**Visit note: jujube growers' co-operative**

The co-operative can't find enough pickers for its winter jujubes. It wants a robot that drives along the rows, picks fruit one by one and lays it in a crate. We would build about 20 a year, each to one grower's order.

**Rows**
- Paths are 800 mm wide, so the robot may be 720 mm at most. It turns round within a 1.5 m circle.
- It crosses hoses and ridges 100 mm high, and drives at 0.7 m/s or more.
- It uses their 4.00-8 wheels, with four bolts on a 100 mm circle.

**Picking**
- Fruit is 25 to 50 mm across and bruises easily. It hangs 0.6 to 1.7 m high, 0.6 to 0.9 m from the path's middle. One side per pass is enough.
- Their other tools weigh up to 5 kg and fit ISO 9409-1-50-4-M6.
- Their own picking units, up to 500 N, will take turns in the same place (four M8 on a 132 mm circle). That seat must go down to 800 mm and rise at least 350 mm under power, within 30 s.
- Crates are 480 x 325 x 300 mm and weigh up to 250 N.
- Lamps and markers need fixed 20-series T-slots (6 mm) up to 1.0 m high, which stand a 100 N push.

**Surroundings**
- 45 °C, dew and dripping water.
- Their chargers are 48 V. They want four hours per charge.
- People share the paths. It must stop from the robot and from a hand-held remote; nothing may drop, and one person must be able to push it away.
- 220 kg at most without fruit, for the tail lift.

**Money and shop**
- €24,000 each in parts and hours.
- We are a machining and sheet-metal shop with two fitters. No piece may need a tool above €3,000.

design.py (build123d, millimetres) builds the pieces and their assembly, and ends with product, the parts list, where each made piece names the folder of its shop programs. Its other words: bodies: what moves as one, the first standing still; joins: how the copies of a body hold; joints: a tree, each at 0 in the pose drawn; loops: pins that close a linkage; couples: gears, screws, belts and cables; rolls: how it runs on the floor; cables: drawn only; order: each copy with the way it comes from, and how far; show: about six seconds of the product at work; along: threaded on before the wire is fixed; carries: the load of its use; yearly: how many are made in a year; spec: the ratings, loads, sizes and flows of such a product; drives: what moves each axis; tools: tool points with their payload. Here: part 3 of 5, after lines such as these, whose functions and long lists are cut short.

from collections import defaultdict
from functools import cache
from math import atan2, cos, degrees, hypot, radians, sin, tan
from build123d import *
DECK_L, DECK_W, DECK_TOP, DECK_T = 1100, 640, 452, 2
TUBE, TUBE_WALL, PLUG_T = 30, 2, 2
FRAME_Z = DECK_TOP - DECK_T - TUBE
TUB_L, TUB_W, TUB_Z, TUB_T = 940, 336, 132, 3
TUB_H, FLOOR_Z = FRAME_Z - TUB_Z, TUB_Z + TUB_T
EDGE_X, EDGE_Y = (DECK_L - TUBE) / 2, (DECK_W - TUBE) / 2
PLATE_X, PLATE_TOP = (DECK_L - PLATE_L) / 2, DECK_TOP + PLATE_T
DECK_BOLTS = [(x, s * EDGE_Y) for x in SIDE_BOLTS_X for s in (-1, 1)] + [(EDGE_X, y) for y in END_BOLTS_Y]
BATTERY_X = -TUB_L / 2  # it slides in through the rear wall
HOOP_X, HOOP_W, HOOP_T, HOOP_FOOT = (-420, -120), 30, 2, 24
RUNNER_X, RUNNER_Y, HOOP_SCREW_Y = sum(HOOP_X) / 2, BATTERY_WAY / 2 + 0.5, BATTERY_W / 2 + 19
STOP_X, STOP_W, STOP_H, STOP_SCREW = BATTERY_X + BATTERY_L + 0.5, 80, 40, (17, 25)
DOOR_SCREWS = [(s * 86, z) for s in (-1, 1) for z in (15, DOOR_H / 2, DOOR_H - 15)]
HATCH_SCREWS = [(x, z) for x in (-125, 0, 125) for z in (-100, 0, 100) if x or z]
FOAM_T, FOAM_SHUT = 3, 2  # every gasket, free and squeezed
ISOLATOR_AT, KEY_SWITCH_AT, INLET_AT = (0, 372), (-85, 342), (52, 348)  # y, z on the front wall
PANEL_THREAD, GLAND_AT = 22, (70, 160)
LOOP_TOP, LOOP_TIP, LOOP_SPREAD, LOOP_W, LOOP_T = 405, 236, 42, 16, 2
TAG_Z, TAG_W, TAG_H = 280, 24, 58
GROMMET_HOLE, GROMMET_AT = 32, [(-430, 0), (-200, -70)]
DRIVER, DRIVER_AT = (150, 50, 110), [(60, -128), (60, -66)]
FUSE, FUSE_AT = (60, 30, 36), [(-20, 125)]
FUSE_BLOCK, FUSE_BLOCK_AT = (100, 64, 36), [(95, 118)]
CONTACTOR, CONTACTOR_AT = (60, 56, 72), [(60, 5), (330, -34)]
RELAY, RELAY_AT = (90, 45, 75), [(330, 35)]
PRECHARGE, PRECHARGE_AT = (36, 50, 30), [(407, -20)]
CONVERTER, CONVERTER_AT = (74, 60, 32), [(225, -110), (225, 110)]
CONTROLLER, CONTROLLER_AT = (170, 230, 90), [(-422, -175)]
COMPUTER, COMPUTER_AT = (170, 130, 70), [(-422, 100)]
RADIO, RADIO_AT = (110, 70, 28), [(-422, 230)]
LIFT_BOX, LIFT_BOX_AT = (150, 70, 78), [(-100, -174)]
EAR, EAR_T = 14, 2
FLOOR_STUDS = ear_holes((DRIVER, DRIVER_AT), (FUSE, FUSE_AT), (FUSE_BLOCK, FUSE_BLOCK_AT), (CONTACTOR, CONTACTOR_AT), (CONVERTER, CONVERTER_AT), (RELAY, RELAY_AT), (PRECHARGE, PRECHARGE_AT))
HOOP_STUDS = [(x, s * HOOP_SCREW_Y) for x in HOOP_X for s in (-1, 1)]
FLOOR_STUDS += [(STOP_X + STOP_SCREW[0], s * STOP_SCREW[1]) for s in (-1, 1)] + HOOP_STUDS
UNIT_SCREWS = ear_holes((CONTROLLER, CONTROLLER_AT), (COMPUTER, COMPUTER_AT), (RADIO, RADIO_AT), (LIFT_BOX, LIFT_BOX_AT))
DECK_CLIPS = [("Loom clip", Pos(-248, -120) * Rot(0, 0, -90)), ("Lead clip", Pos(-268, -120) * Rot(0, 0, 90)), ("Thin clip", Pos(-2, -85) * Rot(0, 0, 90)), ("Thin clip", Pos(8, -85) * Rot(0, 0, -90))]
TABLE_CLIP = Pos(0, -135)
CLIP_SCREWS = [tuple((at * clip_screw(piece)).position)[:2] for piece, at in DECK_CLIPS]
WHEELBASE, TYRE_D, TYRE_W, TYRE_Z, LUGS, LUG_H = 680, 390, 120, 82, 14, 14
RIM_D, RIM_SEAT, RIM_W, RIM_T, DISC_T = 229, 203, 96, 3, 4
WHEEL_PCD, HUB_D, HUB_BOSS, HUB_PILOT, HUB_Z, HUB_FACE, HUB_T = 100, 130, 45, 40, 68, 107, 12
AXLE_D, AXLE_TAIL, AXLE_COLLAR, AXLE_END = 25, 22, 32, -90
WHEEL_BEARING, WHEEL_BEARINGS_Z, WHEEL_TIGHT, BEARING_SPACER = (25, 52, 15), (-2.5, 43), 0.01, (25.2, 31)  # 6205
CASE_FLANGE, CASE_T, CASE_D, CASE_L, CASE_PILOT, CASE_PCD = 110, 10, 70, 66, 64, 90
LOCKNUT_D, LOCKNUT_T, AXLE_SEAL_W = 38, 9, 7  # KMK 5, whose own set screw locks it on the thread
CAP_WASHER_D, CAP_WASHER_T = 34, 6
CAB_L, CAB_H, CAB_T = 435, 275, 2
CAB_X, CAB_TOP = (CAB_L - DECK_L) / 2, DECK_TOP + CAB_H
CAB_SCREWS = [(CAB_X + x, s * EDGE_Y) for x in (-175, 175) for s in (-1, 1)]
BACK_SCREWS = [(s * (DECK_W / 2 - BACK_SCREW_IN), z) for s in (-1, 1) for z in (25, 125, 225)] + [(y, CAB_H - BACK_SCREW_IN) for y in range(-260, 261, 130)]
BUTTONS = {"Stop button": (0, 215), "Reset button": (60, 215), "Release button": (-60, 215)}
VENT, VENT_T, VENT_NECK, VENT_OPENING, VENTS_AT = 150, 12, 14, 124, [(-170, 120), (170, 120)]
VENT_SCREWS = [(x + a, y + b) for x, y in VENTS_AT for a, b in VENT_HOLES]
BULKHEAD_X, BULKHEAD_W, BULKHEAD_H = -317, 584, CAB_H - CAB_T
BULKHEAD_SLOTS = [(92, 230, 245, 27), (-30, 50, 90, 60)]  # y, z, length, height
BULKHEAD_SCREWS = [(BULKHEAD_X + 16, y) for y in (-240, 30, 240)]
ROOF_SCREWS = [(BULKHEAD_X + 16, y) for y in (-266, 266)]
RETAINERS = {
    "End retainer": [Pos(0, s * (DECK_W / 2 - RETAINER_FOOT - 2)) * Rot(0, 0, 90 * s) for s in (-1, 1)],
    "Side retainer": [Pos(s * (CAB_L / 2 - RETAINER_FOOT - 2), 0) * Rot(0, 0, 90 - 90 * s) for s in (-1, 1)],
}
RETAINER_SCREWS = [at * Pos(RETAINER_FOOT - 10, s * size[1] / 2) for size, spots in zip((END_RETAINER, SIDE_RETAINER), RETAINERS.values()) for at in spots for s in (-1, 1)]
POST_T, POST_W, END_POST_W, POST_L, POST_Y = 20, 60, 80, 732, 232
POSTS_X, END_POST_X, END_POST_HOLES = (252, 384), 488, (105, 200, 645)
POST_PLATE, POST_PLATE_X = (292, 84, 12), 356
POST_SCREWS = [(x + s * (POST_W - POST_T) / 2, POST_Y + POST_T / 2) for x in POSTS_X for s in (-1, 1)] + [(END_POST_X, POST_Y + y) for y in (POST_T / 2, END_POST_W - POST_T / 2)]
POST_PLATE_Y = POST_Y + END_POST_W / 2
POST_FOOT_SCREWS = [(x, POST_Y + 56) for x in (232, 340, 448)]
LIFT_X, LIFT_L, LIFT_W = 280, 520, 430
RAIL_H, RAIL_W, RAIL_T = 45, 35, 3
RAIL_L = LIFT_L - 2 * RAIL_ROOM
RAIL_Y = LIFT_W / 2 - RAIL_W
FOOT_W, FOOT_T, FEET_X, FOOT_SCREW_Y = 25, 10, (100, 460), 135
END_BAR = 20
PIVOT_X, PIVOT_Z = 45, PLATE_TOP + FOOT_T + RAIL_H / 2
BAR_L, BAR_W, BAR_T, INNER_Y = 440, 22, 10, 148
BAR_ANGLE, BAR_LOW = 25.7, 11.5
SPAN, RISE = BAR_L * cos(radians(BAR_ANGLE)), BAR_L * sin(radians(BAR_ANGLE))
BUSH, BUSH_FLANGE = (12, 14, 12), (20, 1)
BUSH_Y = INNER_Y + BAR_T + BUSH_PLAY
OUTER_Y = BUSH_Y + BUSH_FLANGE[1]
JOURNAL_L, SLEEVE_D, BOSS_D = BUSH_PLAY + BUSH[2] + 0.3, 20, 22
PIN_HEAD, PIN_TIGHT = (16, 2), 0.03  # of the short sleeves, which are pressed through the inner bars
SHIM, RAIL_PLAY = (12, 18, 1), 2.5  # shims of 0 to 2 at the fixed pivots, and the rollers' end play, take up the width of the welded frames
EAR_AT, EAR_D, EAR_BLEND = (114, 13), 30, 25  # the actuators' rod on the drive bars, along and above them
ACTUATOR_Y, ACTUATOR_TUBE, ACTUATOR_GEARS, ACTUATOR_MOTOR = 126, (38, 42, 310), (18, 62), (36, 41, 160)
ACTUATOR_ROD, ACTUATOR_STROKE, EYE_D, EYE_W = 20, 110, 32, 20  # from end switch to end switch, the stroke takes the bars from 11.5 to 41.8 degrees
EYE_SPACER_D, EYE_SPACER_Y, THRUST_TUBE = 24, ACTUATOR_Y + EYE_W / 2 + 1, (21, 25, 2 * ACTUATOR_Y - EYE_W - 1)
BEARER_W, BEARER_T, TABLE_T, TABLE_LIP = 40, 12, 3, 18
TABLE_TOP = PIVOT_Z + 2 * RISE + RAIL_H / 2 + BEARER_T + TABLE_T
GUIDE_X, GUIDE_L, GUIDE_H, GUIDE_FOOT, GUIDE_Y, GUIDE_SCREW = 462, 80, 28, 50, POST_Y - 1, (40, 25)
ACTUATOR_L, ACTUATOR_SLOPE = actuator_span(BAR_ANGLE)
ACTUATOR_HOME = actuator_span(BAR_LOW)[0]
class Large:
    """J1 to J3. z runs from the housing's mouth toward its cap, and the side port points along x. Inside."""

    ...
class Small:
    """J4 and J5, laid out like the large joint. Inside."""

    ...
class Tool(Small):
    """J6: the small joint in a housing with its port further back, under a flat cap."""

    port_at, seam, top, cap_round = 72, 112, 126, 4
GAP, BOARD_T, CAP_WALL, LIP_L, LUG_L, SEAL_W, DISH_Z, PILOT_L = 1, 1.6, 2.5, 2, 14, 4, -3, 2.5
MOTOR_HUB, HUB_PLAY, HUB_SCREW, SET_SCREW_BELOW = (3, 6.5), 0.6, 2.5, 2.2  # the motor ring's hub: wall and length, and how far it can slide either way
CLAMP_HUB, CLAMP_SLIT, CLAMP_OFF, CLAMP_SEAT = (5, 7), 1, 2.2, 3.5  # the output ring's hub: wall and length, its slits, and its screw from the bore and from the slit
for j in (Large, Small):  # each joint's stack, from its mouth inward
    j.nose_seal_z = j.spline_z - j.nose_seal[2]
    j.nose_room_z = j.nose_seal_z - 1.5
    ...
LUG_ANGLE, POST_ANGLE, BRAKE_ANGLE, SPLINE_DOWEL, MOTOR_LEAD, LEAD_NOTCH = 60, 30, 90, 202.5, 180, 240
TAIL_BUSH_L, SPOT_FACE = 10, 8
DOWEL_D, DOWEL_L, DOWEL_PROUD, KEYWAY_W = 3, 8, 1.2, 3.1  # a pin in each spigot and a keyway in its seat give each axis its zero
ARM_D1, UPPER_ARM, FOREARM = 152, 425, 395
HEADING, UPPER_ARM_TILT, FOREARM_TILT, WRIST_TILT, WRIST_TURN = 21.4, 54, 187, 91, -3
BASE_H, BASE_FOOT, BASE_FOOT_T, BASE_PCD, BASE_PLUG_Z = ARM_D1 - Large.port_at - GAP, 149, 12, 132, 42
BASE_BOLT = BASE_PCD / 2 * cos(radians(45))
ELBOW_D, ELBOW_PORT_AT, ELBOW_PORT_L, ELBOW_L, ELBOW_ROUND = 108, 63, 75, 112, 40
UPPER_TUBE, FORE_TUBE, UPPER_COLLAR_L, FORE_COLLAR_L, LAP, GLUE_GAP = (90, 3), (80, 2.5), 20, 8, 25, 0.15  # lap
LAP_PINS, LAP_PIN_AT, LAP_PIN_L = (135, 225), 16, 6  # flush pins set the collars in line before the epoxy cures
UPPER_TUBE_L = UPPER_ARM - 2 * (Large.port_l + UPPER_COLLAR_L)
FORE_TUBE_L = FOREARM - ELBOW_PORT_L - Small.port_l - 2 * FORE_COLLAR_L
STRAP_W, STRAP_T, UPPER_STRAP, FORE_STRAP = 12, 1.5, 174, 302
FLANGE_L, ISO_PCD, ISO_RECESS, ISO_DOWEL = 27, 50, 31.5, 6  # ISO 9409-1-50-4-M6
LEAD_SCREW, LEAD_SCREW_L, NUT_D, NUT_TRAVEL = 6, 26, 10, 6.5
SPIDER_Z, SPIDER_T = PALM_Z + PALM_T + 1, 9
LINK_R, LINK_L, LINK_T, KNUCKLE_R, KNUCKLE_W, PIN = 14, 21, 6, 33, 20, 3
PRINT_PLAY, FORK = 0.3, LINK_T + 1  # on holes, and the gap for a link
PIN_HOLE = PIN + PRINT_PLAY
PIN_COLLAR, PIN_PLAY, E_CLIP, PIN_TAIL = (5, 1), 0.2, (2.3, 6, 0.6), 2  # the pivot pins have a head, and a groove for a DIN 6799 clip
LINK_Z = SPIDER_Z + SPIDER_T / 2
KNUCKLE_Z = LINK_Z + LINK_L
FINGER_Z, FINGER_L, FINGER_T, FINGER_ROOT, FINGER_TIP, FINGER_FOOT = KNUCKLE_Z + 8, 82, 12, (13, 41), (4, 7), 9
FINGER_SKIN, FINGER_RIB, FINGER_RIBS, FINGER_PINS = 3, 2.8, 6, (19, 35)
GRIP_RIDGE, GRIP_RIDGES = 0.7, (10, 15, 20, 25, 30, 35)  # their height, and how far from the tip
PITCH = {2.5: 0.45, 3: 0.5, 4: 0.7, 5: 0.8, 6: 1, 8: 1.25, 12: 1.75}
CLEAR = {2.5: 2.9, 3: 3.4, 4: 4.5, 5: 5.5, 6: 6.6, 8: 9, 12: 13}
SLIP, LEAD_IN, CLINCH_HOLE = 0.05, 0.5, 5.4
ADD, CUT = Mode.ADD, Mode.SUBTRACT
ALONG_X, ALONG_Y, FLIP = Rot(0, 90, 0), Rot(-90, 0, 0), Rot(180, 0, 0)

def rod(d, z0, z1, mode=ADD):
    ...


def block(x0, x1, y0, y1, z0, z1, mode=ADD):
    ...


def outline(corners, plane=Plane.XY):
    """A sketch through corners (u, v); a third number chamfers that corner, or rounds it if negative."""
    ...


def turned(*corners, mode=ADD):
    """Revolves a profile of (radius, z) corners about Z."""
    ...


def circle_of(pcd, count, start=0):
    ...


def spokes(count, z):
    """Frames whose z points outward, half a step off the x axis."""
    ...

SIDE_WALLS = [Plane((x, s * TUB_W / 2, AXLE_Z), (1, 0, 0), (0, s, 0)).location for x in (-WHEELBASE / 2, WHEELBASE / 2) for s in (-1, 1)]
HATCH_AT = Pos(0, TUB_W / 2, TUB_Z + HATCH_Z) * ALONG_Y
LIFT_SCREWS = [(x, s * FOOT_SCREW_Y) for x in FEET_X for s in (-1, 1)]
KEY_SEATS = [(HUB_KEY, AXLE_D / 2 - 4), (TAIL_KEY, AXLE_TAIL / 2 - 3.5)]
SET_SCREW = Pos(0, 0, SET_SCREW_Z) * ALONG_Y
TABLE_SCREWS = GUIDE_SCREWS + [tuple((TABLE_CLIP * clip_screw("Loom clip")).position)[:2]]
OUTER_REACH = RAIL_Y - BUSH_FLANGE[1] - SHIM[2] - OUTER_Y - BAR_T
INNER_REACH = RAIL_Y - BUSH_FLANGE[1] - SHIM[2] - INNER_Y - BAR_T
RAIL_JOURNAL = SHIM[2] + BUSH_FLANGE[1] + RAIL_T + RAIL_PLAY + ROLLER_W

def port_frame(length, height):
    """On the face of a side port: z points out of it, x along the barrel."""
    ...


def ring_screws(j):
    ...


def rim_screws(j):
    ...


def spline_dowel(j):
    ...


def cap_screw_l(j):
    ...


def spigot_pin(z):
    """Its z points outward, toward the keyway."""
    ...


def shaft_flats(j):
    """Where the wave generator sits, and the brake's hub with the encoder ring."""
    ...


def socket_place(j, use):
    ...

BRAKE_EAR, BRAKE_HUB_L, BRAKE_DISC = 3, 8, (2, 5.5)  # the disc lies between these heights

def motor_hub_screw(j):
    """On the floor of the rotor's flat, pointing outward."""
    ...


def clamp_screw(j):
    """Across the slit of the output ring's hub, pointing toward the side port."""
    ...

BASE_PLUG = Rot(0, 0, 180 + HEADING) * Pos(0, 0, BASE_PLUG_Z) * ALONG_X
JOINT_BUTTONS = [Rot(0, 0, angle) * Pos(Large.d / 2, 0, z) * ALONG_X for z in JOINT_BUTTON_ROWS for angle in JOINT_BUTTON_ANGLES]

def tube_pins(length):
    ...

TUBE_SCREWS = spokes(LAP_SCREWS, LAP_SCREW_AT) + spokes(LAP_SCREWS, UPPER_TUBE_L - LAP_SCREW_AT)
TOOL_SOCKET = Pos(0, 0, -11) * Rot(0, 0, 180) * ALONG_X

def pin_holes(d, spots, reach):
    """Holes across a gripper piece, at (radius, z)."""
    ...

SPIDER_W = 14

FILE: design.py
@cache
def make_spider():
    top, slot = SPIDER_Z + SPIDER_T, FORK / 2
    with BuildPart() as spider:
        with PolarLocations(0, 3):
            block(0, LINK_R + 4, -SPIDER_W / 2, SPIDER_W / 2, SPIDER_Z, top)
        with PolarLocations(0, 3):
            block(LINK_R - 4.6, LINK_R + 4, -slot, slot, SPIDER_Z, top, CUT)
            pin_holes(PIN_HOLE, [(LINK_R, LINK_Z)], SPIDER_W / 2)
        rod(NUT_D + PRINT_PLAY, SPIDER_Z, top, CUT)
    return spider.part


@cache
def make_finger_link():
    with BuildPart() as link:
        with BuildSketch(Plane.XZ):
            with Locations((LINK_R, LINK_Z + LINK_L / 2)):
                SlotCenterToCenter(LINK_L, 7.6, rotation=90)
        extrude(amount=LINK_T / 2, both=True)
        pin_holes(PIN_HOLE, [(LINK_R, LINK_Z), (LINK_R, KNUCKLE_Z)], LINK_T)
    return link.part


FINGER_PIN_AT = [(r, FINGER_Z + FINGER_FOOT / 2) for r in FINGER_PINS]


@cache
def make_knuckle():
    (inner, outer), low, top = FINGER_ROOT, KNUCKLE_Z - 4.5, FINGER_Z + FINGER_FOOT
    with BuildPart() as knuckle:
        extrude(outline([(LINK_R - 4.5, low, -4), (KNUCKLE_R + 4.5, low, -4), (outer, FINGER_Z), (outer - 1, top, -2), (inner, top, -2), (LINK_R - 4.5, FINGER_Z)], Plane.XZ), KNUCKLE_W / 2, both=True)
        block(0, outer + 1, -FORK / 2, FORK / 2, low, FINGER_Z - 2.5, CUT)
        block(0, outer + 1, -FINGER_T / 2, FINGER_T / 2, FINGER_Z, top, CUT)
        pin_holes(PIN_HOLE, [(LINK_R, KNUCKLE_Z), (KNUCKLE_R, KNUCKLE_Z)], KNUCKLE_W)
        with Locations(*[Pos(r, 0, z) * ALONG_Y for r, z in FINGER_PIN_AT]):  # the finger's screws, and their inserts in the other cheek
            rod(CLEAR[3], 0, KNUCKLE_W, CUT)
            rod(4, -KNUCKLE_W, 0, CUT)
    return knuckle.part


@cache
def make_pivot_pin(across):
    """Its head bears on z = 0, and its groove lies just beyond a fork of this width."""
    (head, head_t), (groove, _, clip_t), near = PIN_COLLAR, E_CLIP, across + PIN_PLAY
    far, end = near + clip_t + SLIP, across + PIN_TAIL
    with BuildPart() as pin:
        turned((0, -head_t), (head / 2, -head_t, 0.2), (head / 2, 0), (PIN / 2, 0), (PIN / 2, near), (groove / 2, near), (groove / 2, far), (PIN / 2, far), (PIN / 2, end, 0.3), (0, end))
    return pin.part


@cache
def make_e_clip():
    """DIN 6799, open toward +x."""
    groove, outside, t = E_CLIP
    with BuildPart() as clip:
        rod(outside, 0, t)
        rod(groove, 0, t, CUT)
        block(0, outside, -0.42 * groove, 0.42 * groove, 0, t, CUT)
    return clip.part


@cache
def make_finger():
    """Fin-ray finger: two skins and cross ribs, so that it wraps round the fruit that presses on it."""
    root, tip, s = FINGER_Z + FINGER_FOOT, FINGER_Z + FINGER_L, FINGER_SKIN
    side = lambda k, z: FINGER_ROOT[k] + (FINGER_TIP[k] - FINGER_ROOT[k]) * (z - root) / (tip - root)
    pitch = (tip - root - 18) / FINGER_RIBS
    with BuildPart() as finger:
        extrude(outline([(FINGER_ROOT[0], FINGER_Z), (FINGER_ROOT[1], FINGER_Z), (FINGER_ROOT[1], root), (FINGER_TIP[1], tip, -1), (FINGER_TIP[0], tip, -1), (FINGER_ROOT[0], root)], Plane.XZ), FINGER_T / 2, both=True)
        for z in (tip - back for back in GRIP_RIDGES):
            ridge = [(side(0, z) + 1, z - 2), (side(0, z) + 1, z + 2), (side(0, z) - GRIP_RIDGE, z + 0.4), (side(0, z) - GRIP_RIDGE, z - 0.4)]
            extrude(outline(ridge, Plane.XZ), FINGER_T / 2, both=True)
        for k in range(FINGER_RIBS):
            low, high = root + k * pitch + FINGER_RIB, root + (k + 1) * pitch
            window = [(side(0, low) + s, low), (side(1, low) - s, low), (side(1, high) - s, high), (side(0, high) + s, high)]
            extrude(outline([(*p, -0.8) for p in window], Plane.XZ), FINGER_T / 2, both=True, mode=CUT)
        pin_holes(FINGER_FOOT - 3, [(sum(FINGER_PINS) / 2, FINGER_Z + FINGER_FOOT / 2 + 1)], FINGER_T)  # cores out the foot
        pin_holes(PIN, FINGER_PIN_AT, FINGER_T)
    return finger.part

# ================================================================ where each copy stands, what holds it, and when it goes in
PLACES, BODIES, JOINS, ORDER, PIECES = defaultdict(list), defaultdict(list), [], [], {}
JOINTS, LOOPS, COUPLES, DRIVES, CABLES = [], [], [], [], []
HERE, UP = Location(), Vector(0, 0, 1)


def put(piece, body, *places):
    """Places copies of a piece on a body, and gives their names."""
    first = len(PLACES[piece]) + 1
    PLACES[piece] += places
    names = [f"{piece}-{first + k}" for k in range(len(places))]
    BODIES[body] += names
    return names


def screws(kind, d, length, body, *places):
    """Those of the wheels, the lift and the arm go in with thread locker, which also seals them."""
    name = f"{kind} M{d}x{length}"
    standard = {"Cap screw": "ISO4762", "Button screw": "ISO7380", "Sunk screw": "ISO10642", "Set screw": "ISO4026"}
    other = {"Flange bolt": ("flange bolt DIN 6921", "bolt steel 23MnB4", "zinc steel"), "Sealing screw": ("socket head sealing screw with an O-ring under its head,", "stainless steel 304", "stainless steel")}
    if kind in standard:
        PIECES[name] = {"bought": f"{standard[kind]} M{d}x{length}"}
    else:
        what, material, finish = other[kind]
        PIECES[name] = {"bought": f"{what} M{d}x{length}", "material": material, "finish": finish, "threads": [thread(d, (0, 0, 0), (0, 0, -length), True)]}
    return put(name, body, *places)


def point(frame, x=0, y=0, z=0):
    return [round(v, 4) for v in (frame * Pos(x, y, z)).position]


def way(frame, x=0, y=0, z=1):
    return [round(v, 6) for v in ((frame * Pos(x, y, z)).position - frame.position).normalized()]


def thread(d, start, end, male=False, pitch=None):
    return {"male": male, "d": d, "pitch": pitch or PITCH[d], "from": list(start), "to": list(end)}


def threads(d, spots, z0, z1):
    return [thread(d, point(at, z=z0), point(at, z=z1)) for at in spots]


def join(kind, copies, *others):
    JOINS.extend([a, b, kind] for a in copies for some in others for b in some)


def step(copies, frame=HERE, travel=60, z=1):
    """These copies come along the z of this frame, from its plus or minus side."""
    return {"put": list(copies), "from": way(frame, z=z), "travel": travel}


def singly(copies, travel=40):
    """Each of these screws comes along its own axis."""
    return [step([name], PLACES[name.rpartition("-")[0]][int(name.rpartition("-")[2]) - 1], travel) for name in copies]


def group(name, first, *steps):
    ORDER.append({"group": name, "steps": [{"put": list(first)}, *steps]})
    return ["@" + name]


def joint(name, kind, on, moves, frame, limits=None, **more):
    JOINTS.append({"name": name, "type": kind, "on": on, "moves": moves, "at": point(frame), "axis": way(frame), **({"range": [round(v, 2) for v in limits]} if limits else {}), **more})


def loop(first, second, frame, **more):
    LOOPS.append({"between": [first, second], "at": point(frame), "axis": way(frame), **more})


def bearing(name, size, frame, fixed, turning):
    """Gives the outer and the inner ring."""
    for ring in ("outer", "inner"):
        PIECES[f"Bearing {name} {ring}"] = {"bought": f"BEARING {name}"}
    return put(f"Bearing {name} outer", fixed, frame), put(f"Bearing {name} inner", turning, frame)


# ---------------------------------------------------------------- chassis
FRONT = Plane((TUB_L / 2, 0, 0), (0, 1, 0), (1, 0, 0)).location
REAR = Plane((-TUB_L / 2, 0, 0), (0, -1, 0), (-1, 0, 0)).location
ACROSS, TUBE_Z = Rot(0, 0, 90), FRAME_Z + TUBE / 2

tub = put("Tub", "chassis", Pos(0, 0, TUB_Z))
front_wall = put("Front wall", "chassis", FRONT * Pos(0, TUB_Z, -TUB_T))
rear_wall = put("Rear wall", "chassis", REAR * Pos(0, TUB_Z, -TUB_T))
inner_tubes = put("Inner tube", "chassis", *[Pos(0, s * (TUB_W - TUBE) / 2, TUBE_Z) for s in (-1, 1)])
cross_tubes = put("Cross tube", "chassis", *[Pos(s * (TUB_L - TUBE) / 2, 0, TUBE_Z) * ACROSS for s in (-1, 1)])
side_tubes = put("Side tube", "chassis", *[Pos(0, s * EDGE_Y, TUBE_Z) for s in (-1, 1)])
end_tubes = put("End tube", "chassis", Pos(EDGE_X, 0, TUBE_Z) * ACROSS) + put("Rear tube", "chassis", Pos(-EDGE_X, 0, TUBE_Z) * ACROSS)
tube_plugs = put("Tube plug", "chassis", *[Pos(x, s * (DECK_W / 2 - PLUG_T), TUBE_Z) * Rot(-90 * s, 0, 0) for x in (EDGE_X, -EDGE_X) for s in (-1, 1)])
join("weld", tub, front_wall, rear_wall, inner_tubes)  # MIG, tight all round
join("weld", inner_tubes, cross_tubes, end_tubes)
join("weld", side_tubes, end_tubes)
join("press", tube_plugs[:2], end_tubes[:1])
join("press", tube_plugs[2:], end_tubes[1:])
floor_studs = put("Clinch stud", "chassis", *[Pos(x, y, TUB_Z) for x, y in FLOOR_STUDS])
hatch_nuts = put("Clinch nut", "chassis", *[HATCH_AT * Pos(x, z, -TUB_T) * FLIP for x, z in HATCH_SCREWS])
door_nuts = put("Clinch nut", "chassis", *[REAR * Pos(y, TUB_Z + z, -TUB_T) * FLIP for y, z in DOOR_SCREWS])
loop_nuts = put("Clinch nut", "chassis", *[FRONT * Pos(s * LOOP_SPREAD, LOOP_TOP, -TUB_T) * FLIP for s in (-1, 1)])
crush_sleeves = put("Crush sleeve", "chassis", *[Pos(x, y, FRAME_Z + TUBE_WALL) for x, y in DECK_BOLTS])
join("press", tub, floor_studs, hatch_nuts)
join("press", rear_wall, door_nuts)
join("press", front_wall, loop_nuts)
# Studs and nuts are clinched into the bare sheets, and their threads masked for the coat.
MAIN = [{"put": group("tub", tub, step(floor_studs, travel=20, z=-1), step(hatch_nuts, HATCH_AT, 20, -1))},
        step(group("front wall", front_wall, step(loop_nuts, FRONT, 20, -1)), FRONT), step(group("rear wall", rear_wall, step(door_nuts, REAR, 20, -1)), REAR),
        step(inner_tubes), step(cross_tubes), step(end_tubes), step(side_tubes), *singly(tube_plugs), step(crush_sleeves)]
WHEELS_ON = []  # they go on last, when all screws under the deck are in

# ---------------------------------------------------------------- wheels
for name, wall in zip(("rear right", "rear left", "front right", "front left"), SIDE_WALLS):
    wheel, wall = name + " wheel", wall * Rot(0, 0, 180 if "left" in name else 0)
    gearmotor = put("Gearmotor", "chassis", wall) + put("Gearmotor sleeve", wheel, wall)
    set_screw = screws("Set screw", 6, 8, wheel, wall * SET_SCREW * Pos(0, 0, AXLE_TAIL / 2 + 7.99))
    case, axle, hub = put("Bearing case", "chassis", wall), put("Axle", wheel, wall), put("Hub", wheel, wall)
    inner, outer = (bearing("6205", WHEEL_BEARING, wall * Pos(0, 0, z), "chassis", wheel) for z in WHEEL_BEARINGS_Z)
    spacer = put("Bearing spacer", wheel, wall)
    seal = put("Axle seal", "chassis", wall * Pos(0, 0, CASE_L - AXLE_SEAL_W - 0.5))
    nut = put("Axle nut", wheel, wall * Pos(0, 0, WHEEL_BEARINGS_Z[0]) * FLIP)
    hub_key, tail_key = (put(piece, wheel, wall * Pos(floor, 0, key[3]) * ALONG_X) for piece, (key, floor) in zip(("Hub key", "Tail key"), KEY_SEATS))
    nose = wall * Pos(0, 0, HUB_FACE + DISC_T)
    axle_cap, cap_screw = put("Axle cap", wheel, nose), screws("Sunk screw", 8, 20, wheel, nose * Pos(0, 0, CAP_WASHER_T))
    case_bolts = screws("Cap screw", 8, 25, "chassis", *[wall * at * Pos(0, 0, CASE_T) for at in circle_of(CASE_PCD, 4, 45)])
    tyre = put("Rim", wheel, wall * Pos(0, 0, TYRE_Z)) + put("Tyre", wheel, Pos(point(wall, z=TYRE_Z)) * Rot(90, 0, 0))
    wheel_bolts = screws("Flange bolt", 12, 16, wheel, *[nose * at for at in circle_of(WHEEL_PCD, 4, 45)])
    join("press", case, inner[0], outer[0], seal)
    join("press", axle, inner[1], outer[1], hub_key, tail_key)
    # The seal goes in after the axle and before the hub's key, over a fitting sleeve: its lip must not cross the collar's sharp shoulder.
    unit = group(name + " axle", case, step(sum(outer, []), wall), step(spacer, wall, z=-1), step(sum(inner, []), wall, z=-1), step(axle, wall, 170), step(nut, wall, 90, -1), step(seal, wall),
                 step(tail_key, wall * ALONG_X, 20), step(hub_key, wall * ALONG_X, 20))
    MAIN += [{"put": gearmotor, "path": [[0, -way(wall)[1] * 36, 0], [0, 0, 340]]}, step(unit, wall, 110), step(case_bolts, wall, 40), step(set_screw, travel=260), step(hub, wall), step(axle_cap, wall), step(cap_screw, wall)]
    WHEELS_ON += [step(tyre, wall, 170), step(wheel_bolts, wall)]
    joint(wheel, "hinge", "chassis", wheel, Pos(point(wall)) * ALONG_Y)
    # 1.27 N m x 70 x 0.82. Turning on the spot with a full crate, at a friction of 0.8, takes 64 N m.
    DRIVES.append({"joint": wheel, "by": gearmotor, "rated": 73, "peak": 140, "speed": 255, "brake": True})


# ---------------------------------------------------------------- battery and electrics in the tub
def units(piece, spots, z):
    return put(piece, "chassis", *[Pos(x, y, z) for x, y in spots])


runners = put("Battery runner", "chassis", *[Pos(RUNNER_X, s * RUNNER_Y, FLOOR_Z) * Rot(0, 0, 90 - 90 * s) for s in (-1, 1)])
hoops = put("Battery hoop", "chassis", *[Pos(x, 0, FLOOR_Z + HOOP_T) for x in HOOP_X]) + put("Battery stop", "chassis", Pos(STOP_X, 0, FLOOR_Z))
safety = units("Safety relay", RELAY_AT, FLOOR_Z) + units("Precharge resistor", PRECHARGE_AT, FLOOR_Z)
drivers, converters, contactor = units("Wheel driver", DRIVER_AT, FLOOR_Z), units("Converter", CONVERTER_AT, FLOOR_Z), units("Contactor", CONTACTOR_AT, FLOOR_Z)
fuses = units("Fuse holder", FUSE_AT, FLOOR_Z) + units("Fuse block", FUSE_BLOCK_AT, FLOOR_Z)
floor_nuts = put("Lock nut M4", "chassis", *[Pos(x, y, FLOOR_Z + (2 * HOOP_T if (x, y) in HOOP_STUDS else EAR_T)) for x, y in FLOOR_STUDS])
hatch_gasket, hatch = put("Hatch gasket", "chassis", HATCH_AT), put("Service hatch", "chassis", HATCH_AT * Pos(0, 0, FOAM_SHUT))
hatch_screws = screws("Button screw", 4, 12, "chassis", *[HATCH_AT * Pos(x, z, FOAM_SHUT + TUB_T) for x, z in HATCH_SCREWS])
battery = put("Battery", "chassis", Pos(BATTERY_X, 0, FLOOR_Z))
door_gasket, door = put("Door gasket", "chassis", REAR * Pos(0, TUB_Z)), put("Battery door", "chassis", REAR * Pos(0, TUB_Z, FOAM_SHUT))
door_screws = screws("Button screw", 4, 12, "chassis", *[REAR * Pos(y, TUB_Z + z, FOAM_SHUT + TUB_T) for y, z in DOOR_SCREWS])
fittings = [put(piece, "chassis", FRONT * Pos(*at))[0] for piece, at in (("Isolator", ISOLATOR_AT), ("Key switch", KEY_SWITCH_AT), ("Inlet", INLET_AT))]
fittings += put("Gland", "chassis", FRONT * Pos(*GLAND_AT))
ring_nuts = put("Ring nut", "chassis", *[FRONT * Pos(*at, -TUB_T) * FLIP for at in (ISOLATOR_AT, KEY_SWITCH_AT, INLET_AT)]) + put("Gland nut", "chassis", FRONT * Pos(*GLAND_AT, -TUB_T) * FLIP)
tow_loop = put("Tow loop", "chassis", FRONT * Pos(0, LOOP_TOP))
loop_screws = screws("Button screw", 4, 8, "chassis", *[FRONT * Pos(s * LOOP_SPREAD, LOOP_TOP, LOOP_T) for s in (-1, 1)])
key_tag = put("Key tag", "chassis", FRONT * Pos(KEY_SWITCH_AT[0] + 4, TAG_Z, 3))
MAIN += [*[{"put": [name], "path": [[0, 0, 16], [0, -45 * s, 0], [-450, 0, 0]]} for name, s in zip(runners, (-1, 1))], step(hoops, travel=340), *[{"put": some, "path": [[0, 0, 20], [0, aside, 0], [0, 0, 320]]} for some, aside in ((drivers[:1] + converters[:1], 30), (fuses + converters[1:], -30))],
         step(drivers[1:] + contactor + safety, travel=340), step(floor_nuts, travel=340),
         step(battery, REAR, 520), step(door_gasket, REAR, 100), step(door, REAR, 100), step(door_screws, REAR, 100), step(tow_loop, FRONT, 100), step(loop_screws, FRONT, 100), step(fittings, FRONT, 130),
         {"put": ring_nuts, "path": [[-50, 0, 0], [0, 0, 340]]}, step(key_tag, FRONT, 100), step(hatch_gasket, HATCH_AT, 170), step(hatch, HATCH_AT, 170), step(hatch_screws, HATCH_AT, 170)]

# ---------------------------------------------------------------- deck, cabinet and upright frame
deck_sheet = put("Deck sheet", "chassis", Pos(0, 0, DECK_TOP - DECK_T))  # it closes the tub, on a bead of mastic that stays soft
deck_plate = put("Deck plate", "chassis", Pos(PLATE_X, 0, DECK_TOP))
deck_bolts = screws("Sunk screw", 6, 75, "chassis", *[Pos(x, y, PLATE_TOP) for x, y in DECK_BOLTS])  # their ends stand out under the deck
deck_nuts = put("Lock nut M6", "chassis", *[Pos(x, y, FRAME_Z) * FLIP for x, y in DECK_BOLTS])
grommets = [put(piece, "chassis", Pos(*at, DECK_TOP - DECK_T))[0] for piece, at in zip(("Loom grommet", "Grommet"), GROMMET_AT)]
unit_nuts = put("Clinch nut", "chassis", *[Pos(x, y, DECK_TOP - DECK_T) * FLIP for x, y in UNIT_SCREWS + BULKHEAD_SCREWS + CLIP_SCREWS])
join("snap", grommets, deck_sheet)
join("press", deck_sheet, unit_nuts)
deck_units = units("Arm controller", CONTROLLER_AT, DECK_TOP) + units("Computer", COMPUTER_AT, DECK_TOP) + units("Radio", RADIO_AT, DECK_TOP) + units("Lift controller", LIFT_BOX_AT, DECK_TOP)
bulkhead = put("Bulkhead", "chassis", Pos(BULKHEAD_X, 0, DECK_TOP))
trims = [put(piece, "chassis", Plane((BULKHEAD_X, y, DECK_TOP + z), (0, 1, 0), (1, 0, 0)).location)[0] for piece, (y, z, *_) in zip(("Long edge trim", "Short edge trim"), BULKHEAD_SLOTS)]
roof_nuts = put("Clinch nut", "chassis", *[Pos(x, y, DECK_TOP + BULKHEAD_H - CAB_T) * FLIP for x, y in ROOF_SCREWS])
roof_screws = screws("Button screw", 4, 6, "chassis", *[Pos(x, y, CAB_TOP) for x, y in ROOF_SCREWS])
join("snap", trims, bulkhead)
join("press", roof_nuts, bulkhead)
deck_clips = [put(piece, "chassis", Pos(0, 0, DECK_TOP) * at)[0] for piece, at in DECK_CLIPS]
unit_screws = screws("Button screw", 4, 6, "chassis", *[Pos(x, y, DECK_TOP + EAR_T) for x, y in UNIT_SCREWS + BULKHEAD_SCREWS + CLIP_SCREWS])
CABINET, BACK = Pos(CAB_X, 0, DECK_TOP), Plane((-DECK_L / 2, 0, DECK_TOP), (0, -1, 0), (-1, 0, 0)).location
PANEL = BACK * Pos(0, 0, FOAM_SHUT)
hood, back_gasket, back_panel = put("Hood", "chassis", CABINET), put("Back gasket", "chassis", BACK), put("Back panel", "chassis", PANEL)
top_nuts = put("Clinch nut", "chassis", *[CABINET * at * Pos(0, 0, CAB_H - CAB_T) * FLIP for at in RETAINER_SCREWS])
back_nuts = put("Clinch nut", "chassis", *[BACK * Pos(y, z, -CAB_T) * FLIP for y, z in BACK_SCREWS])
foot_nuts = put("Clinch nut", "chassis", *[Pos(x, y, DECK_TOP + CAB_T) for x, y in CAB_SCREWS])
vent_nuts = put("Clinch nut", "chassis", *[PANEL * Pos(y, z) * FLIP for y, z in VENT_SCREWS])
join("press", hood, top_nuts, back_nuts, foot_nuts)
join("press", back_panel, vent_nuts)
hood_screws = screws("Cap screw", 4, 10, "chassis", *[Pos(x, y, FRAME_Z + TUBE - TUBE_WALL) * FLIP for x, y in CAB_SCREWS])
AIR_IN, AIR_OUT = (PANEL * Pos(y, z, CAB_T) for y, z in VENTS_AT)
vents = put("Filter fan", "chassis", AIR_IN) + put("Filter vent", "chassis", AIR_OUT)
vent_screws = screws("Button screw", 4, 20, "chassis", *[PANEL * Pos(y, z, CAB_T + VENT_T) for y, z in VENT_SCREWS])
back_screws = screws("Button screw", 4, 12, "chassis", *[PANEL * Pos(y, z, CAB_T) for y, z in BACK_SCREWS])
buttons = [put(piece, "chassis", PANEL * Pos(*at, CAB_T))[0] for piece, at in BUTTONS.items()]
button_nuts = put("Ring nut", "chassis", *[PANEL * Pos(*at) * FLIP for at in BUTTONS.values()])
retainers = [name for piece, spots in RETAINERS.items() for name in put(piece, "chassis", *[CABINET * Pos(0, 0, CAB_H) * at for at in spots])]
retainer_screws = screws("Cap screw", 4, 8, "chassis", *[CABINET * at * Pos(0, 0, CAB_H + CAB_T) for at in RETAINER_SCREWS])
crate = put("Crate", "chassis", Pos(CAB_X, 0, CAB_TOP))
join("rests", crate, hood)
MAIN += [step(group("deck", deck_sheet, step(unit_nuts, z=-1), step(grommets))), step(deck_plate), step(deck_bolts, travel=90), step(deck_nuts, travel=29, z=-1), step(deck_units + deck_clips, travel=100),
         step(group("bulkhead", bulkhead, step(trims, ALONG_X, 30), step(roof_nuts, travel=20, z=-1)), travel=100), step(unit_screws, travel=40),
         step(group("hood", hood, *[{"put": [name], "path": [[0, 0, -30], [0, -at.position.Y / 5, 0], [0, 0, -300]]} for name, at in zip(top_nuts, RETAINER_SCREWS)],
                    *[{"put": [name], "path": [[0, 0, 20], [0, -y / 5, 0], [0, 0, -60]]} for name, (_, y) in zip(foot_nuts, CAB_SCREWS)],
                    *[{"put": [name], "path": [[8, 0, 0], [0, y / 5, -z / 5], [-60, 0, 0]]} for name, (y, z) in zip(back_nuts, BACK_SCREWS)]), travel=300),
         step(hood_screws, travel=60, z=-1), step(back_gasket, BACK),
         step(group("back panel", back_panel, step(vent_nuts, BACK, 20, -1), step(vents, BACK), step(vent_screws, BACK), step(buttons, BACK), step(button_nuts, BACK, z=-1)), BACK), step(back_screws, BACK),
         step(retainers, travel=30), step(retainer_screws + roof_screws, travel=90)]

POST_Z = PLATE_TOP + POST_PLATE[2]
post_foot = put("Post foot", "chassis", Pos(POST_PLATE_X, POST_PLATE_Y, POST_Z - POST_PLATE[2] / 2))
post_cap = put("Post cap", "chassis", Pos(POST_PLATE_X, POST_PLATE_Y, POST_Z + POST_L + POST_PLATE[2] / 2))
posts = put("Post", "chassis", *[Pos(x, POST_Y + POST_T / 2, POST_Z) for x in POSTS_X]) + put("End post", "chassis", Pos(END_POST_X, POST_PLATE_Y, POST_Z) * ACROSS)
low_screws = screws("Sunk screw", 6, 25, "chassis", *[Pos(x, y, PLATE_TOP) * FLIP for x, y in POST_SCREWS])
high_screws = screws("Sunk screw", 6, 25, "chassis", *[Pos(x, y, POST_Z + POST_L + POST_PLATE[2]) for x, y in POST_SCREWS])
frame_screws = screws("Cap screw", 6, 25, "chassis", *[Pos(x, y, POST_Z) for x, y in POST_FOOT_SCREWS])
upright_frame = group("upright frame", post_foot, step(posts), step(low_screws, z=-1), step(post_cap), step(high_screws))


# ---------------------------------------------------------------- lift
def pin_at(x, z):
    """A pivot's frame in the lift's middle plane, with z along y."""
    return Pos(x, 0, z) * ALONG_Y


def sides(pin, y):
    """Both ends of a pivot at this distance from the middle, with z pointing outward."""
    return [pin * FLIP * Pos(0, 0, y), pin * Pos(0, 0, y)]


def bars(piece, body, x, z, slope, y):
    return put(piece, body, *[Pos(x, s * (y + BAR_T / 2), z) * Rot(0, -slope, 0) * Rot(90, 0, 0) for s in (-1, 1)])


def outward(copies, travel=60, z=1):
    """A pair that comes from the two sides."""
    return [step([name], ALONG_Y, travel, s * z) for name, s in zip(copies, (-1, 1))]


def lift_frame(body, z):
    """Two rails with their pivot bosses and bushes."""
    rails = put("Rail", body, *sides(pin_at(PIVOT_X, z), RAIL_Y))
    bosses, bushes = put("Pivot boss", body, *sides(pin_at(PIVOT_X, z), RAIL_Y + RAIL_T)), put("Bush", body, *sides(pin_at(PIVOT_X, z), RAIL_Y - BUSH_FLANGE[1]))
    JOINS.extend(pair for rail, boss, bush in zip(rails, bosses, bushes) for pair in ([rail, boss, "weld"], [bush, boss, "press"]))
    return rails, bosses, bushes


def rail_pivot(body, pin, sleeve, length):
    """The sleeves that carry a pair of bars in the rails, and the bolts that clamp them."""
    y, reach = {"Middle sleeve": (OUTER_Y, OUTER_REACH), "Long sleeve": (INNER_Y, INNER_REACH)}[sleeve]
    return put(sleeve, body, *sides(pin, y + BAR_T)), screws("Flange bolt", 8, length, body, *sides(pin, y + BAR_T + reach + RAIL_JOURNAL))


def pinned(body, pair, *pins):
    """Presses the short sleeves through a pair of inner bars; gives the two bars, and the bolts of each pivot."""
    sleeves = [put("Short sleeve", body, *sides(pin, INNER_Y + BAR_T)) for pin in pins]
    JOINS.extend([sleeve, bar, "press"] for some in sleeves for sleeve, bar in zip(some, pair))
    built = [group(bar, [bar], step([some[k] for some in sleeves], ALONG_Y, 30, 1 - 2 * k))[0] for k, bar in enumerate(pair)]
    return built, [screws("Flange bolt", 8, 35, body, *sides(pin, INNER_Y + BAR_T + JOURNAL_L)) for pin in pins]


def bushed(body, pair, *pins):
    bushes = [put("Bush", body, *sides(pin, BUSH_Y)) for pin in pins]
    JOINS.extend([bush, bar, "press"] for some in bushes for bush, bar in zip(some, pair))
    return [group(bar, [bar], step([some[k] for some in bushes], ALONG_Y, 20, 1 - 2 * k))[0] for k, bar in enumerate(pair)]


TOP_Z = PIVOT_Z + 2 * RISE
foot_pin, foot_roll = pin_at(PIVOT_X, PIVOT_Z), pin_at(PIVOT_X + SPAN, PIVOT_Z)
rear_knee, front_knee = pin_at(PIVOT_X, PIVOT_Z + RISE), pin_at(PIVOT_X + SPAN, PIVOT_Z + RISE)
head_pin, head_roll = pin_at(PIVOT_X, TOP_Z), pin_at(PIVOT_X + SPAN, TOP_Z)
low_cross, high_cross = pin_at(PIVOT_X + SPAN / 2, PIVOT_Z + RISE / 2), pin_at(PIVOT_X + SPAN / 2, PIVOT_Z + 1.5 * RISE)
push_pin = rear_knee * Rot(0, 0, -BAR_ANGLE) * Pos(EAR_AT[0], -EAR_AT[1])
LIFT_END = LIFT_X + (RAIL_L - END_BAR) / 2

base_rails, base_bosses, base_bushes = lift_frame("chassis", PIVOT_Z)
feet = put("Lift foot", "chassis", *[Pos(x, 0, PLATE_TOP) for x in FEET_X])
base_bar = put("End bar", "chassis", Pos(LIFT_END, 0, PIVOT_Z - (RAIL_H - END_BAR) / 2) * ACROSS)
join("weld", base_rails, feet, base_bar)
lift_screws = screws("Button screw", 8, 20, "chassis", *[Pos(x, y, PLATE_TOP + FOOT_T) for x, y in LIFT_SCREWS])
lift_base = group("lift base", base_rails, *outward(base_bosses), step(feet, z=-1), step(base_bar), *outward(base_bushes, 20, -1))

TABLE = Pos(LIFT_X, 0, TABLE_TOP)
top_rails, top_bosses, top_bushes = lift_frame("table", TOP_Z)
bearers = put("Bearer", "table", *[TABLE * Pos(s * BASE_BOLT, 0, -TABLE_T - BEARER_T) for s in (-1, 1)])
top_bar = put("End bar", "table", Pos(LIFT_END, 0, TOP_Z + (RAIL_H - END_BAR) / 2) * ACROSS)
table = put("Table", "table", TABLE)
join("weld", top_rails, bearers, top_bar)
join("weld", table, bearers)
table_nuts = put("Clinch nut", "table", *[TABLE * Pos(x, y, -TABLE_T) * FLIP for x, y in TABLE_SCREWS])
join("press", table, table_nuts)
guide = put("Guide angle", "table", Pos(GUIDE_X, GUIDE_Y, TABLE_TOP) * Rot(0, 0, -90)) + put("Loom clip", "table", TABLE * TABLE_CLIP)
guide_screws = screws("Button screw", 4, 8, "table", *[TABLE * Pos(x, y, CAB_T) for x, y in TABLE_SCREWS])

lower_outer = bars("Outer bar", "lower outer bars", PIVOT_X, PIVOT_Z, BAR_ANGLE, OUTER_Y)
lower_inner = bars("Thrust bar", "lower inner bars", PIVOT_X, PIVOT_Z + RISE, -BAR_ANGLE, INNER_Y)
upper_outer = bars("Drive bar", "upper outer bars", PIVOT_X, PIVOT_Z + RISE, BAR_ANGLE, OUTER_Y)
upper_inner = bars("Inner bar", "upper inner bars", PIVOT_X, TOP_Z, -BAR_ANGLE, INNER_Y)
foot_rod, head_rod = put("Outer rod", "lower outer bars", foot_pin), put("Outer rod", "upper outer bars", head_roll)
knee_rods = put("Knee rod", "lower inner bars", rear_knee) + put("Knee rod", "upper inner bars", front_knee)
head_tie = put("Inner rod", "upper inner bars", head_pin)
low_thrust, high_thrust = put("Lower thrust rod", "lower inner bars", foot_roll), put("Upper thrust rod", "upper outer bars", push_pin)
eye_spacers = [put("Lower eye spacer", "lower inner bars", *sides(foot_roll, EYE_SPACER_Y)), put("Upper eye spacer", "upper outer bars", *sides(push_pin, EYE_SPACER_Y))]
thrust_tubes = [put("Thrust tube", body, pin * Pos(0, 0, -THRUST_TUBE[2] / 2))[0] for body, pin in (("lower inner bars", foot_roll), ("upper outer bars", push_pin))]
thrust_bolts = screws("Flange bolt", 8, 16, "upper outer bars", *sides(push_pin, OUTER_Y + BAR_T))
(lower_inners, lower_bolts), (upper_inners, upper_bolts) = pinned("lower inner bars", lower_inner, low_cross, rear_knee), pinned("upper inner bars", upper_inner, high_cross, front_knee)
cross_nuts = [put("Lock nut M8", body, *[at * FLIP for at in sides(pin, INNER_Y - PIN_HEAD[1])]) for body, pin in (("lower inner bars", low_cross), ("upper inner bars", high_cross))]
at_base = [rail_pivot("lower outer bars", foot_pin, "Middle sleeve", 50), rail_pivot("lower inner bars", foot_roll, "Long sleeve", 55)]
at_table = [rail_pivot("upper inner bars", head_pin, "Long sleeve", 60), rail_pivot("upper outer bars", head_roll, "Middle sleeve", 50)]
base_shims, table_shims = (put("Shim", body, *sides(pin, RAIL_Y - BUSH_FLANGE[1] - SHIM[2])) for body, pin in (("lower outer bars", foot_pin), ("upper inner bars", head_pin)))
rollers = [put("Roller", body, *sides(pin, RAIL_Y + RAIL_T + RAIL_PLAY / 2)) for body, pin in (("lower inner bars", foot_roll), ("upper outer bars", head_roll))]

actuators = []
for s, name in ((-1, "right"), (1, "left")):
    ram = Pos(PIVOT_X + SPAN, s * ACTUATOR_Y, PIVOT_Z) * Rot(0, ACTUATOR_SLOPE - 90, 0) * Rot(0, 0, 90 + 90 * s)
    pair = put("Actuator", name + " actuator", ram) + put("Actuator rod", name + " actuator rod", ram * Pos(0, 0, ACTUATOR_L))
    actuators.append((pair, ram))
    joint(name + " actuator swing", "hinge", "lower inner bars", name + " actuator", ram * ALONG_Y)
    joint(name + " lift", "slide", name + " actuator", name + " actuator rod", ram * Pos(0, 0, ACTUATOR_TUBE[2]), [ACTUATOR_HOME + out - ACTUATOR_L for out in (0, ACTUATOR_STROKE)])
    loop(name + " actuator rod", "upper outer bars", ram * Pos(0, 0, ACTUATOR_L) * ALONG_Y)
    # At the lowest bar angle each pushes 1,400 N for the folded arm. With the loaded arm out on its side one takes 3,950 N, and 5,450 N at the peak torque of J2.
    DRIVES.append({"joint": name + " lift", "by": pair, "rated": 6000, "peak": 6600, "speed": 5, "brake": True})  # its screw locks itself, and it has no other brake
joint("lift foot pivot", "hinge", "chassis", "lower outer bars", foot_pin)
joint("lower cross", "hinge", "lower outer bars", "lower inner bars", low_cross)
joint("rear knee", "hinge", "lower inner bars", "upper outer bars", rear_knee)
joint("front knee", "hinge", "lower outer bars", "upper inner bars", front_knee)
joint("table pivot", "hinge", "upper inner bars", "table", head_pin)
loop("upper outer bars", "upper inner bars", high_cross)
loop("chassis", "lower inner bars", foot_roll, type="slot", along=[1, 0, 0])
loop("table", "upper outer bars", head_roll, type="slot", along=[1, 0, 0])

lower_outers, upper_outers = bushed("lower outer bars", lower_outer, low_cross, front_knee), bushed("upper outer bars", upper_outer, rear_knee, high_cross)


def from_side(k, copies, travel=60):
    """From the right (0) or the left (1)."""
    return step(copies, ALONG_Y, travel, 2 * k - 1)


# The right side is built first; the rods stand in it, and the left side closes over them.
scissors = group("scissors", lower_inners[:1], from_side(0, lower_outers[:1]), from_side(1, upper_inners[:1]), from_side(0, upper_outers[:1]),
                 from_side(0, [lower_bolts[0][0], upper_bolts[0][0]]), from_side(1, [nuts[0] for nuts in cross_nuts]),
                 from_side(1, low_thrust + high_thrust + knee_rods), from_side(0, [lower_bolts[1][0], upper_bolts[1][0], thrust_bolts[0]]),
                 *[from_side(1, some, 330) for some in ([pair[0] for pair in eye_spacers], actuators[0][0], thrust_tubes, actuators[1][0], [pair[1] for pair in eye_spacers])],
                 from_side(1, head_tie + foot_rod + head_rod), from_side(1, lower_inners[1:] + upper_inners[1:]), from_side(1, lower_outers[1:] + upper_outers[1:]),
                 from_side(1, [pair[1] for pair in lower_bolts + upper_bolts + [thrust_bolts]]), from_side(0, [nuts[1] for nuts in cross_nuts], 30))
lift_table = group("lift table", top_rails, *outward(top_bosses), step(bearers), step(top_bar, z=-1), step(group("table", table, step(table_nuts, travel=20, z=-1))), *outward(top_bushes, 20, -1), step(guide), step(guide_screws),
                   *outward(table_shims, 20, -1), *[s for sleeves, _ in at_table for s in outward(sleeves, 50, -1)])
MAIN += [step(lift_base), step(lift_screws), *outward(base_shims, 20, -1), *[s for sleeves, _ in at_base for s in outward(sleeves, 50, -1)], step(scissors, travel=100), *outward(rollers[0]),
         *[s for _, bolts in at_base for s in outward(bolts, 70)], step(lift_table, travel=100), *outward(rollers[1]), *[s for _, bolts in at_table for s in outward(bolts, 70)],
         step(upright_frame, ALONG_Y, 120), step(frame_screws)]

# ---------------------------------------------------------------- arm
J1 = TABLE * Pos(0, 0, BASE_H + GAP) * Rot(0, 0, HEADING - 90)
J2_OUT = J1 * port_frame(Large.port_l, Large.port_at) * Pos(0, 0, GAP)
J2 = J2_OUT * Rot(0, 0, UPPER_ARM_TILT - 90)
J3 = J2 * Pos(UPPER_ARM, 0) * Rot(0, 0, 180)
J3_OUT = J3 * Rot(0, 0, FOREARM_TILT - UPPER_ARM_TILT - 180)
ELBOW = J3_OUT * Pos(0, 0, -GAP) * FLIP
J4 = ELBOW * Pos(FOREARM, 0, ELBOW_PORT_AT - Small.port_at) * Rot(0, 0, 180)
J4_OUT = J4 * Rot(0, 0, FOREARM_TILT - 180 - WRIST_TILT)
J5 = J4_OUT * Pos(0, 0, -GAP) * port_frame(Small.port_l, Small.port_at).inverse()
J5_OUT = J5 * Rot(0, 0, WRIST_TURN - 90)

J6 = J5_OUT * Pos(0, 0, -GAP) * port_frame(Tool.port_l, Tool.port_at).inverse()
TOOL = J6 * Pos(0, 0, -GAP - FLANGE_L) * FLIP


def port_screws(j, face, body, outside=None, length=None):
    """The radial screws of a seat whose mouth is this frame. The spigot goes in with anaerobic sealant."""
    return screws("Sunk screw", j.screw, length or j.port_screw_l, body, *[face * at * Pos(0, 0, (outside or j.collar) / 2 - 0.3) for at in spokes(j.count, -j.spigot_l / 2)])


def pin_in_spigot(j, body, frame, z):
    """Gives the copy, and the step that presses it in."""
    pin = put("Dowel 3x8", body, frame * spigot_pin(z) * Pos(0, 0, j.spigot / 2 + DOWEL_PROUD - DOWEL_L))
    return pin, singly(pin, 20)[0]


CAPS_ON = []  # the caps go on last, when the links are joined and their cables plugged in


def arm_joint(axis, j, at, out, fixed, turning, limits, carried=False):
    """One joint, built as a group. fixed: the housing's body; turning: the output's; carried: the housing rides on the output."""
    size, shell, rotor = j.name, {Large: "Large", Small: "Small", Tool: "Tool"}[j], axis + " rotor"
    on = lambda name, body=fixed, frame=at, z=0: put(f"{size} {name}", body, frame * Pos(0, 0, z))
    ring = lambda spots, z, frame=at: [frame * spot * Pos(0, 0, z) for spot in spots]
    housing, cap, gasket = put(shell + " housing", fixed, at), put(shell + " cap", fixed, at * Pos(0, 0, j.seam)), on("cap gasket", z=j.seam)
    motor_housing, stator, brake, hat, sensor, outer_ring = (on(n) for n in ("motor housing", "stator", "brake", "flexspline", "torque sensor", "output outer ring"))
    shaft, cam, brake_hub, disc, motor_encoder = (on(n, rotor) for n in ("rotor shaft", "wave generator", "brake hub", "brake disc", "motor encoder"))
    plate, magnets, tail_bush = on("rear plate", frame=at * Rot(0, 0, MOTOR_LEAD)), on("magnet ring", rotor, z=j.stator_z + 2), on("tail bush", rotor, z=shaft_flats(j)[1][1] - TAIL_BUSH_L)
    spline, inner_ring, flange, hollow = (on(n, turning, out) for n in ("circular spline", "output inner ring", "output flange", "hollow shaft"))
    seal, rotor_seal, nose_seal = on("seal", z=0.5), on("rotor seal", z=j.rotor_seal_z), on("nose seal", turning, out, j.nose_seal_z)
    output_encoder, board = on("output encoder", turning), on("joint board", z=j.board_z)
    set_screw, hub_screw = screws("Set screw", HUB_SCREW, 3, rotor, at * motor_hub_screw(j) * Pos(0, 0, 3)), screws("Cap screw", HUB_SCREW, 10, turning, at * clamp_screw(j) * Pos(0, 0, CLAMP_SEAT))
    plugs = [put(piece, fixed, at * socket_place(j, use))[0] for use, (piece, *_) in j.sockets.items()]
    front, rear = (bearing("6806" if j is Large else "6803", j.ball, at * Pos(0, 0, z), fixed, rotor) for z in (j.front_ball_z, j.rear_ball_z))
    posts = put(size + " board post", fixed, *ring(circle_of(j.can_pcd, 3, POST_ANGLE), j.brake_z))
    dowel, (key, key_in) = put("Dowel 3x8", turning, *ring(spline_dowel(j), j.spline_z - DOWEL_L / 2, out)), pin_in_spigot(j, turning, out, j.port_screw_z)
    brake_screws = screws("Cap screw", j.can_screw, 16 if j is Large else 12, fixed, *ring(circle_of(j.can_pcd, 3, BRAKE_ANGLE), j.brake_z + BRAKE_EAR))
    # These two rings of screws are of grade 12.9: their friction carries the peak torque.
    stack_screws = screws("Cap screw", j.screw, j.outer_screw_l, fixed, *[p * FLIP for p in ring(ring_screws(j), j.bearing_z)])
    flange_screws = screws("Cap screw", j.screw, j.inner_screw_l, turning, *[p * FLIP for p in ring(rim_screws(j), DISH_Z, out)])
    board_screws = screws("Button screw", j.can_screw, 6, fixed, *ring(circle_of(j.can_pcd, 3, POST_ANGLE), j.board_top))
    cap_screws = screws("Sealing screw", 3, cap_screw_l(j), fixed, *ring(circle_of(2 * j.lug_r, 3, LUG_ANGLE), j.seam + cap_screw_l(j) - LIP_L - 6))
    join("glue", stator, motor_housing)
    join("glue", shaft, magnets, cam, brake_hub)  # retaining compound; the flats take the torque
    join("press", shaft, front[1], rear[1], tail_bush)
    join("press", motor_housing, front[0], rotor_seal)
    join("press", plate, rear[0])
    join("clamp", output_encoder, hollow)
    join("press", flange, hollow, nose_seal, dowel, key)
    join("press", seal, housing)
    join("solder", board, plugs)
    back, ahead = (lambda copies, travel=60: step(copies, at, travel)), (lambda copies, travel=90: step(copies, at, travel, -1))
    motor = group(axis + " motor", motor_housing, back(sum(front, [])), back(stator), back(group(axis + " rotor", shaft, back(magnets), back(tail_bush)), 90),
                  back(group(axis + " rear plate", plate, ahead(sum(rear, [])))), back(brake + brake_hub + disc), back(brake_screws), back(posts), back(motor_encoder), *singly(set_screw, 10), ahead(rotor_seal))
    output = group(axis + " output", flange, back(nose_seal, 20), ahead(hollow, 150), back(dowel, 20), key_in)
    built = group(axis + " joint", housing, ahead(motor, 140), ahead(hat + sensor + cam + spline + outer_ring + inner_ring), ahead(stack_screws), ahead(seal),
                  ahead(output, 150), ahead(flange_screws), back(group(axis + " board", board, back(plugs, 20))), back(board_screws),
                  back(group(axis + " output encoder", output_encoder, *singly(hub_screw, 20))))
    CAPS_ON.extend([back(gasket, 25), back(cap, 35), back(cap_screws, 45)])
    joint(axis, "hinge", *((turning, fixed) if carried else (fixed, turning)), at * Pos(0, 0, j.bearing_z), limits)
    joint(rotor, "hinge", fixed, rotor, at * Pos(0, 0, j.stator_z))
    COUPLES.append({"follows": rotor, "drive": axis, "ratio": -101 if carried else 101, "between": cam + (hat if carried else spline), "unit": True})
    # The large motor's 1.7 N m x 101 x 0.7 give 120 N m, and the small one's 0.2 N m give 14. The reducers bear 140 and 14 N m on average, and 204 and 36 at starts and stops.
    # An output ring that has been off learns its zero again from the motor's ring, while the brake holds the joint.
    DRIVES.append({"joint": axis, "by": stator + magnets, "rated": 120 if j is Large else 14, "peak": 180 if j is Large else 28, "speed": 180, "brake": True})
    return built


arm_base = put("Arm base", "table", TABLE)
base_dowels = put("Dowel 6x14", "table", *[TABLE * at * Pos(0, 0, -TABLE_T - 1) for at in circle_of(BASE_PCD, 2, 90)])
base_screws = screws("Cap screw", 8, 25, "table", *[TABLE * at * Pos(0, 0, BASE_FOOT_T) for at in circle_of(BASE_PCD, 4, 45)])
PLUG = TABLE * BASE_PLUG * Pos(0, 0, Large.d / 2)
base_plug = put("Base plug", "table", PLUG)
joint_buttons = put("Joint release button", "table", *[TABLE * at for at in JOINT_BUTTONS])
join("press", base_dowels, arm_base)

FOLD = FOREARM_TILT - UPPER_ARM_TILT
j1 = arm_joint("J1", Large, J1, TABLE * Pos(0, 0, BASE_H + GAP), "shoulder", "table", (-175, 175), carried=True)
# The ranges are the joints' own. The controller keeps the upper arm off the table, which it meets a little below level, and the tool off the forearm.
j2 = arm_joint("J2", Large, J2, J2_OUT, "upper arm", "shoulder", (90 - UPPER_ARM_TILT - 175, 90 - UPPER_ARM_TILT + 175), carried=True)
j3 = arm_joint("J3", Large, J3, J3_OUT, "upper arm", "forearm", (-FOLD - 160, -FOLD + 160))
j4 = arm_joint("J4", Small, J4, J4_OUT, "forearm", "wrist 1", (-175, 175))
j5 = arm_joint("J5", Small, J5, J5_OUT, "wrist 1", "wrist 2", (-175 - WRIST_TURN, 175 - WRIST_TURN))
j6 = arm_joint("J6", Tool, J6, J6, "wrist 2", "tool", (-175, 175))

J1_PORT, J2_PORT, J3_PORT = (at * port_frame(Large.port_l, Large.port_at) for at in (J1, J2, J3))
J4_PORT, J5_PORT, J6_PORT = (at * port_frame(j.port_l, j.port_at) for at, j in ((J4, Small), (J5, Small), (J6, Tool)))
ELBOW_PORT = ELBOW * port_frame(ELBOW_PORT_L, ELBOW_PORT_AT)


def arm_link(name, j, body, start, end, d, collar_l, length, screwed=()):
    along_it = start * Pos(0, 0, collar_l)
    tube, collars = put(name + " tube", body, along_it), put(name + " collar", body, start, end)
    keys = [pin_in_spigot(j, body, at, -j.spigot_l / 2) for at in (start, end)]
    pins = put("Dowel 3x6", body, *[along_it * at * Pos(0, 0, d / 2 - 0.1 - LAP_PIN_L) for at in tube_pins(length)])
    lap_screws = screws("Sunk screw", 3, 8, body, *[along_it * at * Pos(0, 0, d / 2 - 0.3) for at in screwed])
    join("glue", tube, collars)  # epoxy over a 25 mm lap
    join("press", tube, pins)
    JOINS.extend([key[0], collar, "press"] for (key, _), collar in zip(keys, collars))
    return tube, group(name + " tube", tube, step(collars[:1], start, z=-1), step(collars[1:], start), *singly(pins + lap_screws, 20), *[key_in for _, key_in in keys])


upper_tube, upper_link = arm_link("Upper arm", Large, "upper arm", J2_PORT, J3_PORT, UPPER_TUBE[0], UPPER_COLLAR_L, UPPER_TUBE_L, TUBE_SCREWS)
fore_tube, fore_link = arm_link("Forearm", Small, "forearm", ELBOW_PORT, J4_PORT, FORE_TUBE[0], FORE_COLLAR_L, FORE_TUBE_L)
elbow = put("Elbow", "forearm", ELBOW)
UPPER_LOOM = J2_PORT * Pos(0, 0, UPPER_STRAP - Large.port_l) * Rot(0, 0, 115)
FORE_LOOM = ELBOW_PORT * Pos(0, 0, FORE_STRAP - ELBOW_PORT_L) * Rot(0, 0, -95)
straps = put("Upper arm strap", "upper arm", UPPER_LOOM) + put("Forearm strap", "forearm", FORE_LOOM)
JOINS.extend([strap, tube, "tie"] for strap, tube in zip(straps, upper_tube + fore_tube))
tool_flange = put("Tool flange", "tool", TOOL)
tool_socket = put("Tool socket", "tool", TOOL * TOOL_SOCKET * Pos(0, 0, Small.d / 2))
tool_dowel = put("Dowel 6x14", "tool", TOOL * Pos(ISO_PCD / 2, 0, -7))
join("press", tool_dowel, tool_flange)
upper_arm = group("upper arm", j2, step(upper_link, J2_PORT), *singly(port_screws(Large, J2_PORT, "upper arm")), step(j3, J2_PORT), *singly(port_screws(Large, J3_PORT, "upper arm")))
forearm = group("forearm", elbow, step(fore_link, ELBOW_PORT), *singly(port_screws(Small, ELBOW_PORT, "forearm")), step(j4, ELBOW_PORT), *singly(port_screws(Small, J4_PORT, "forearm")))
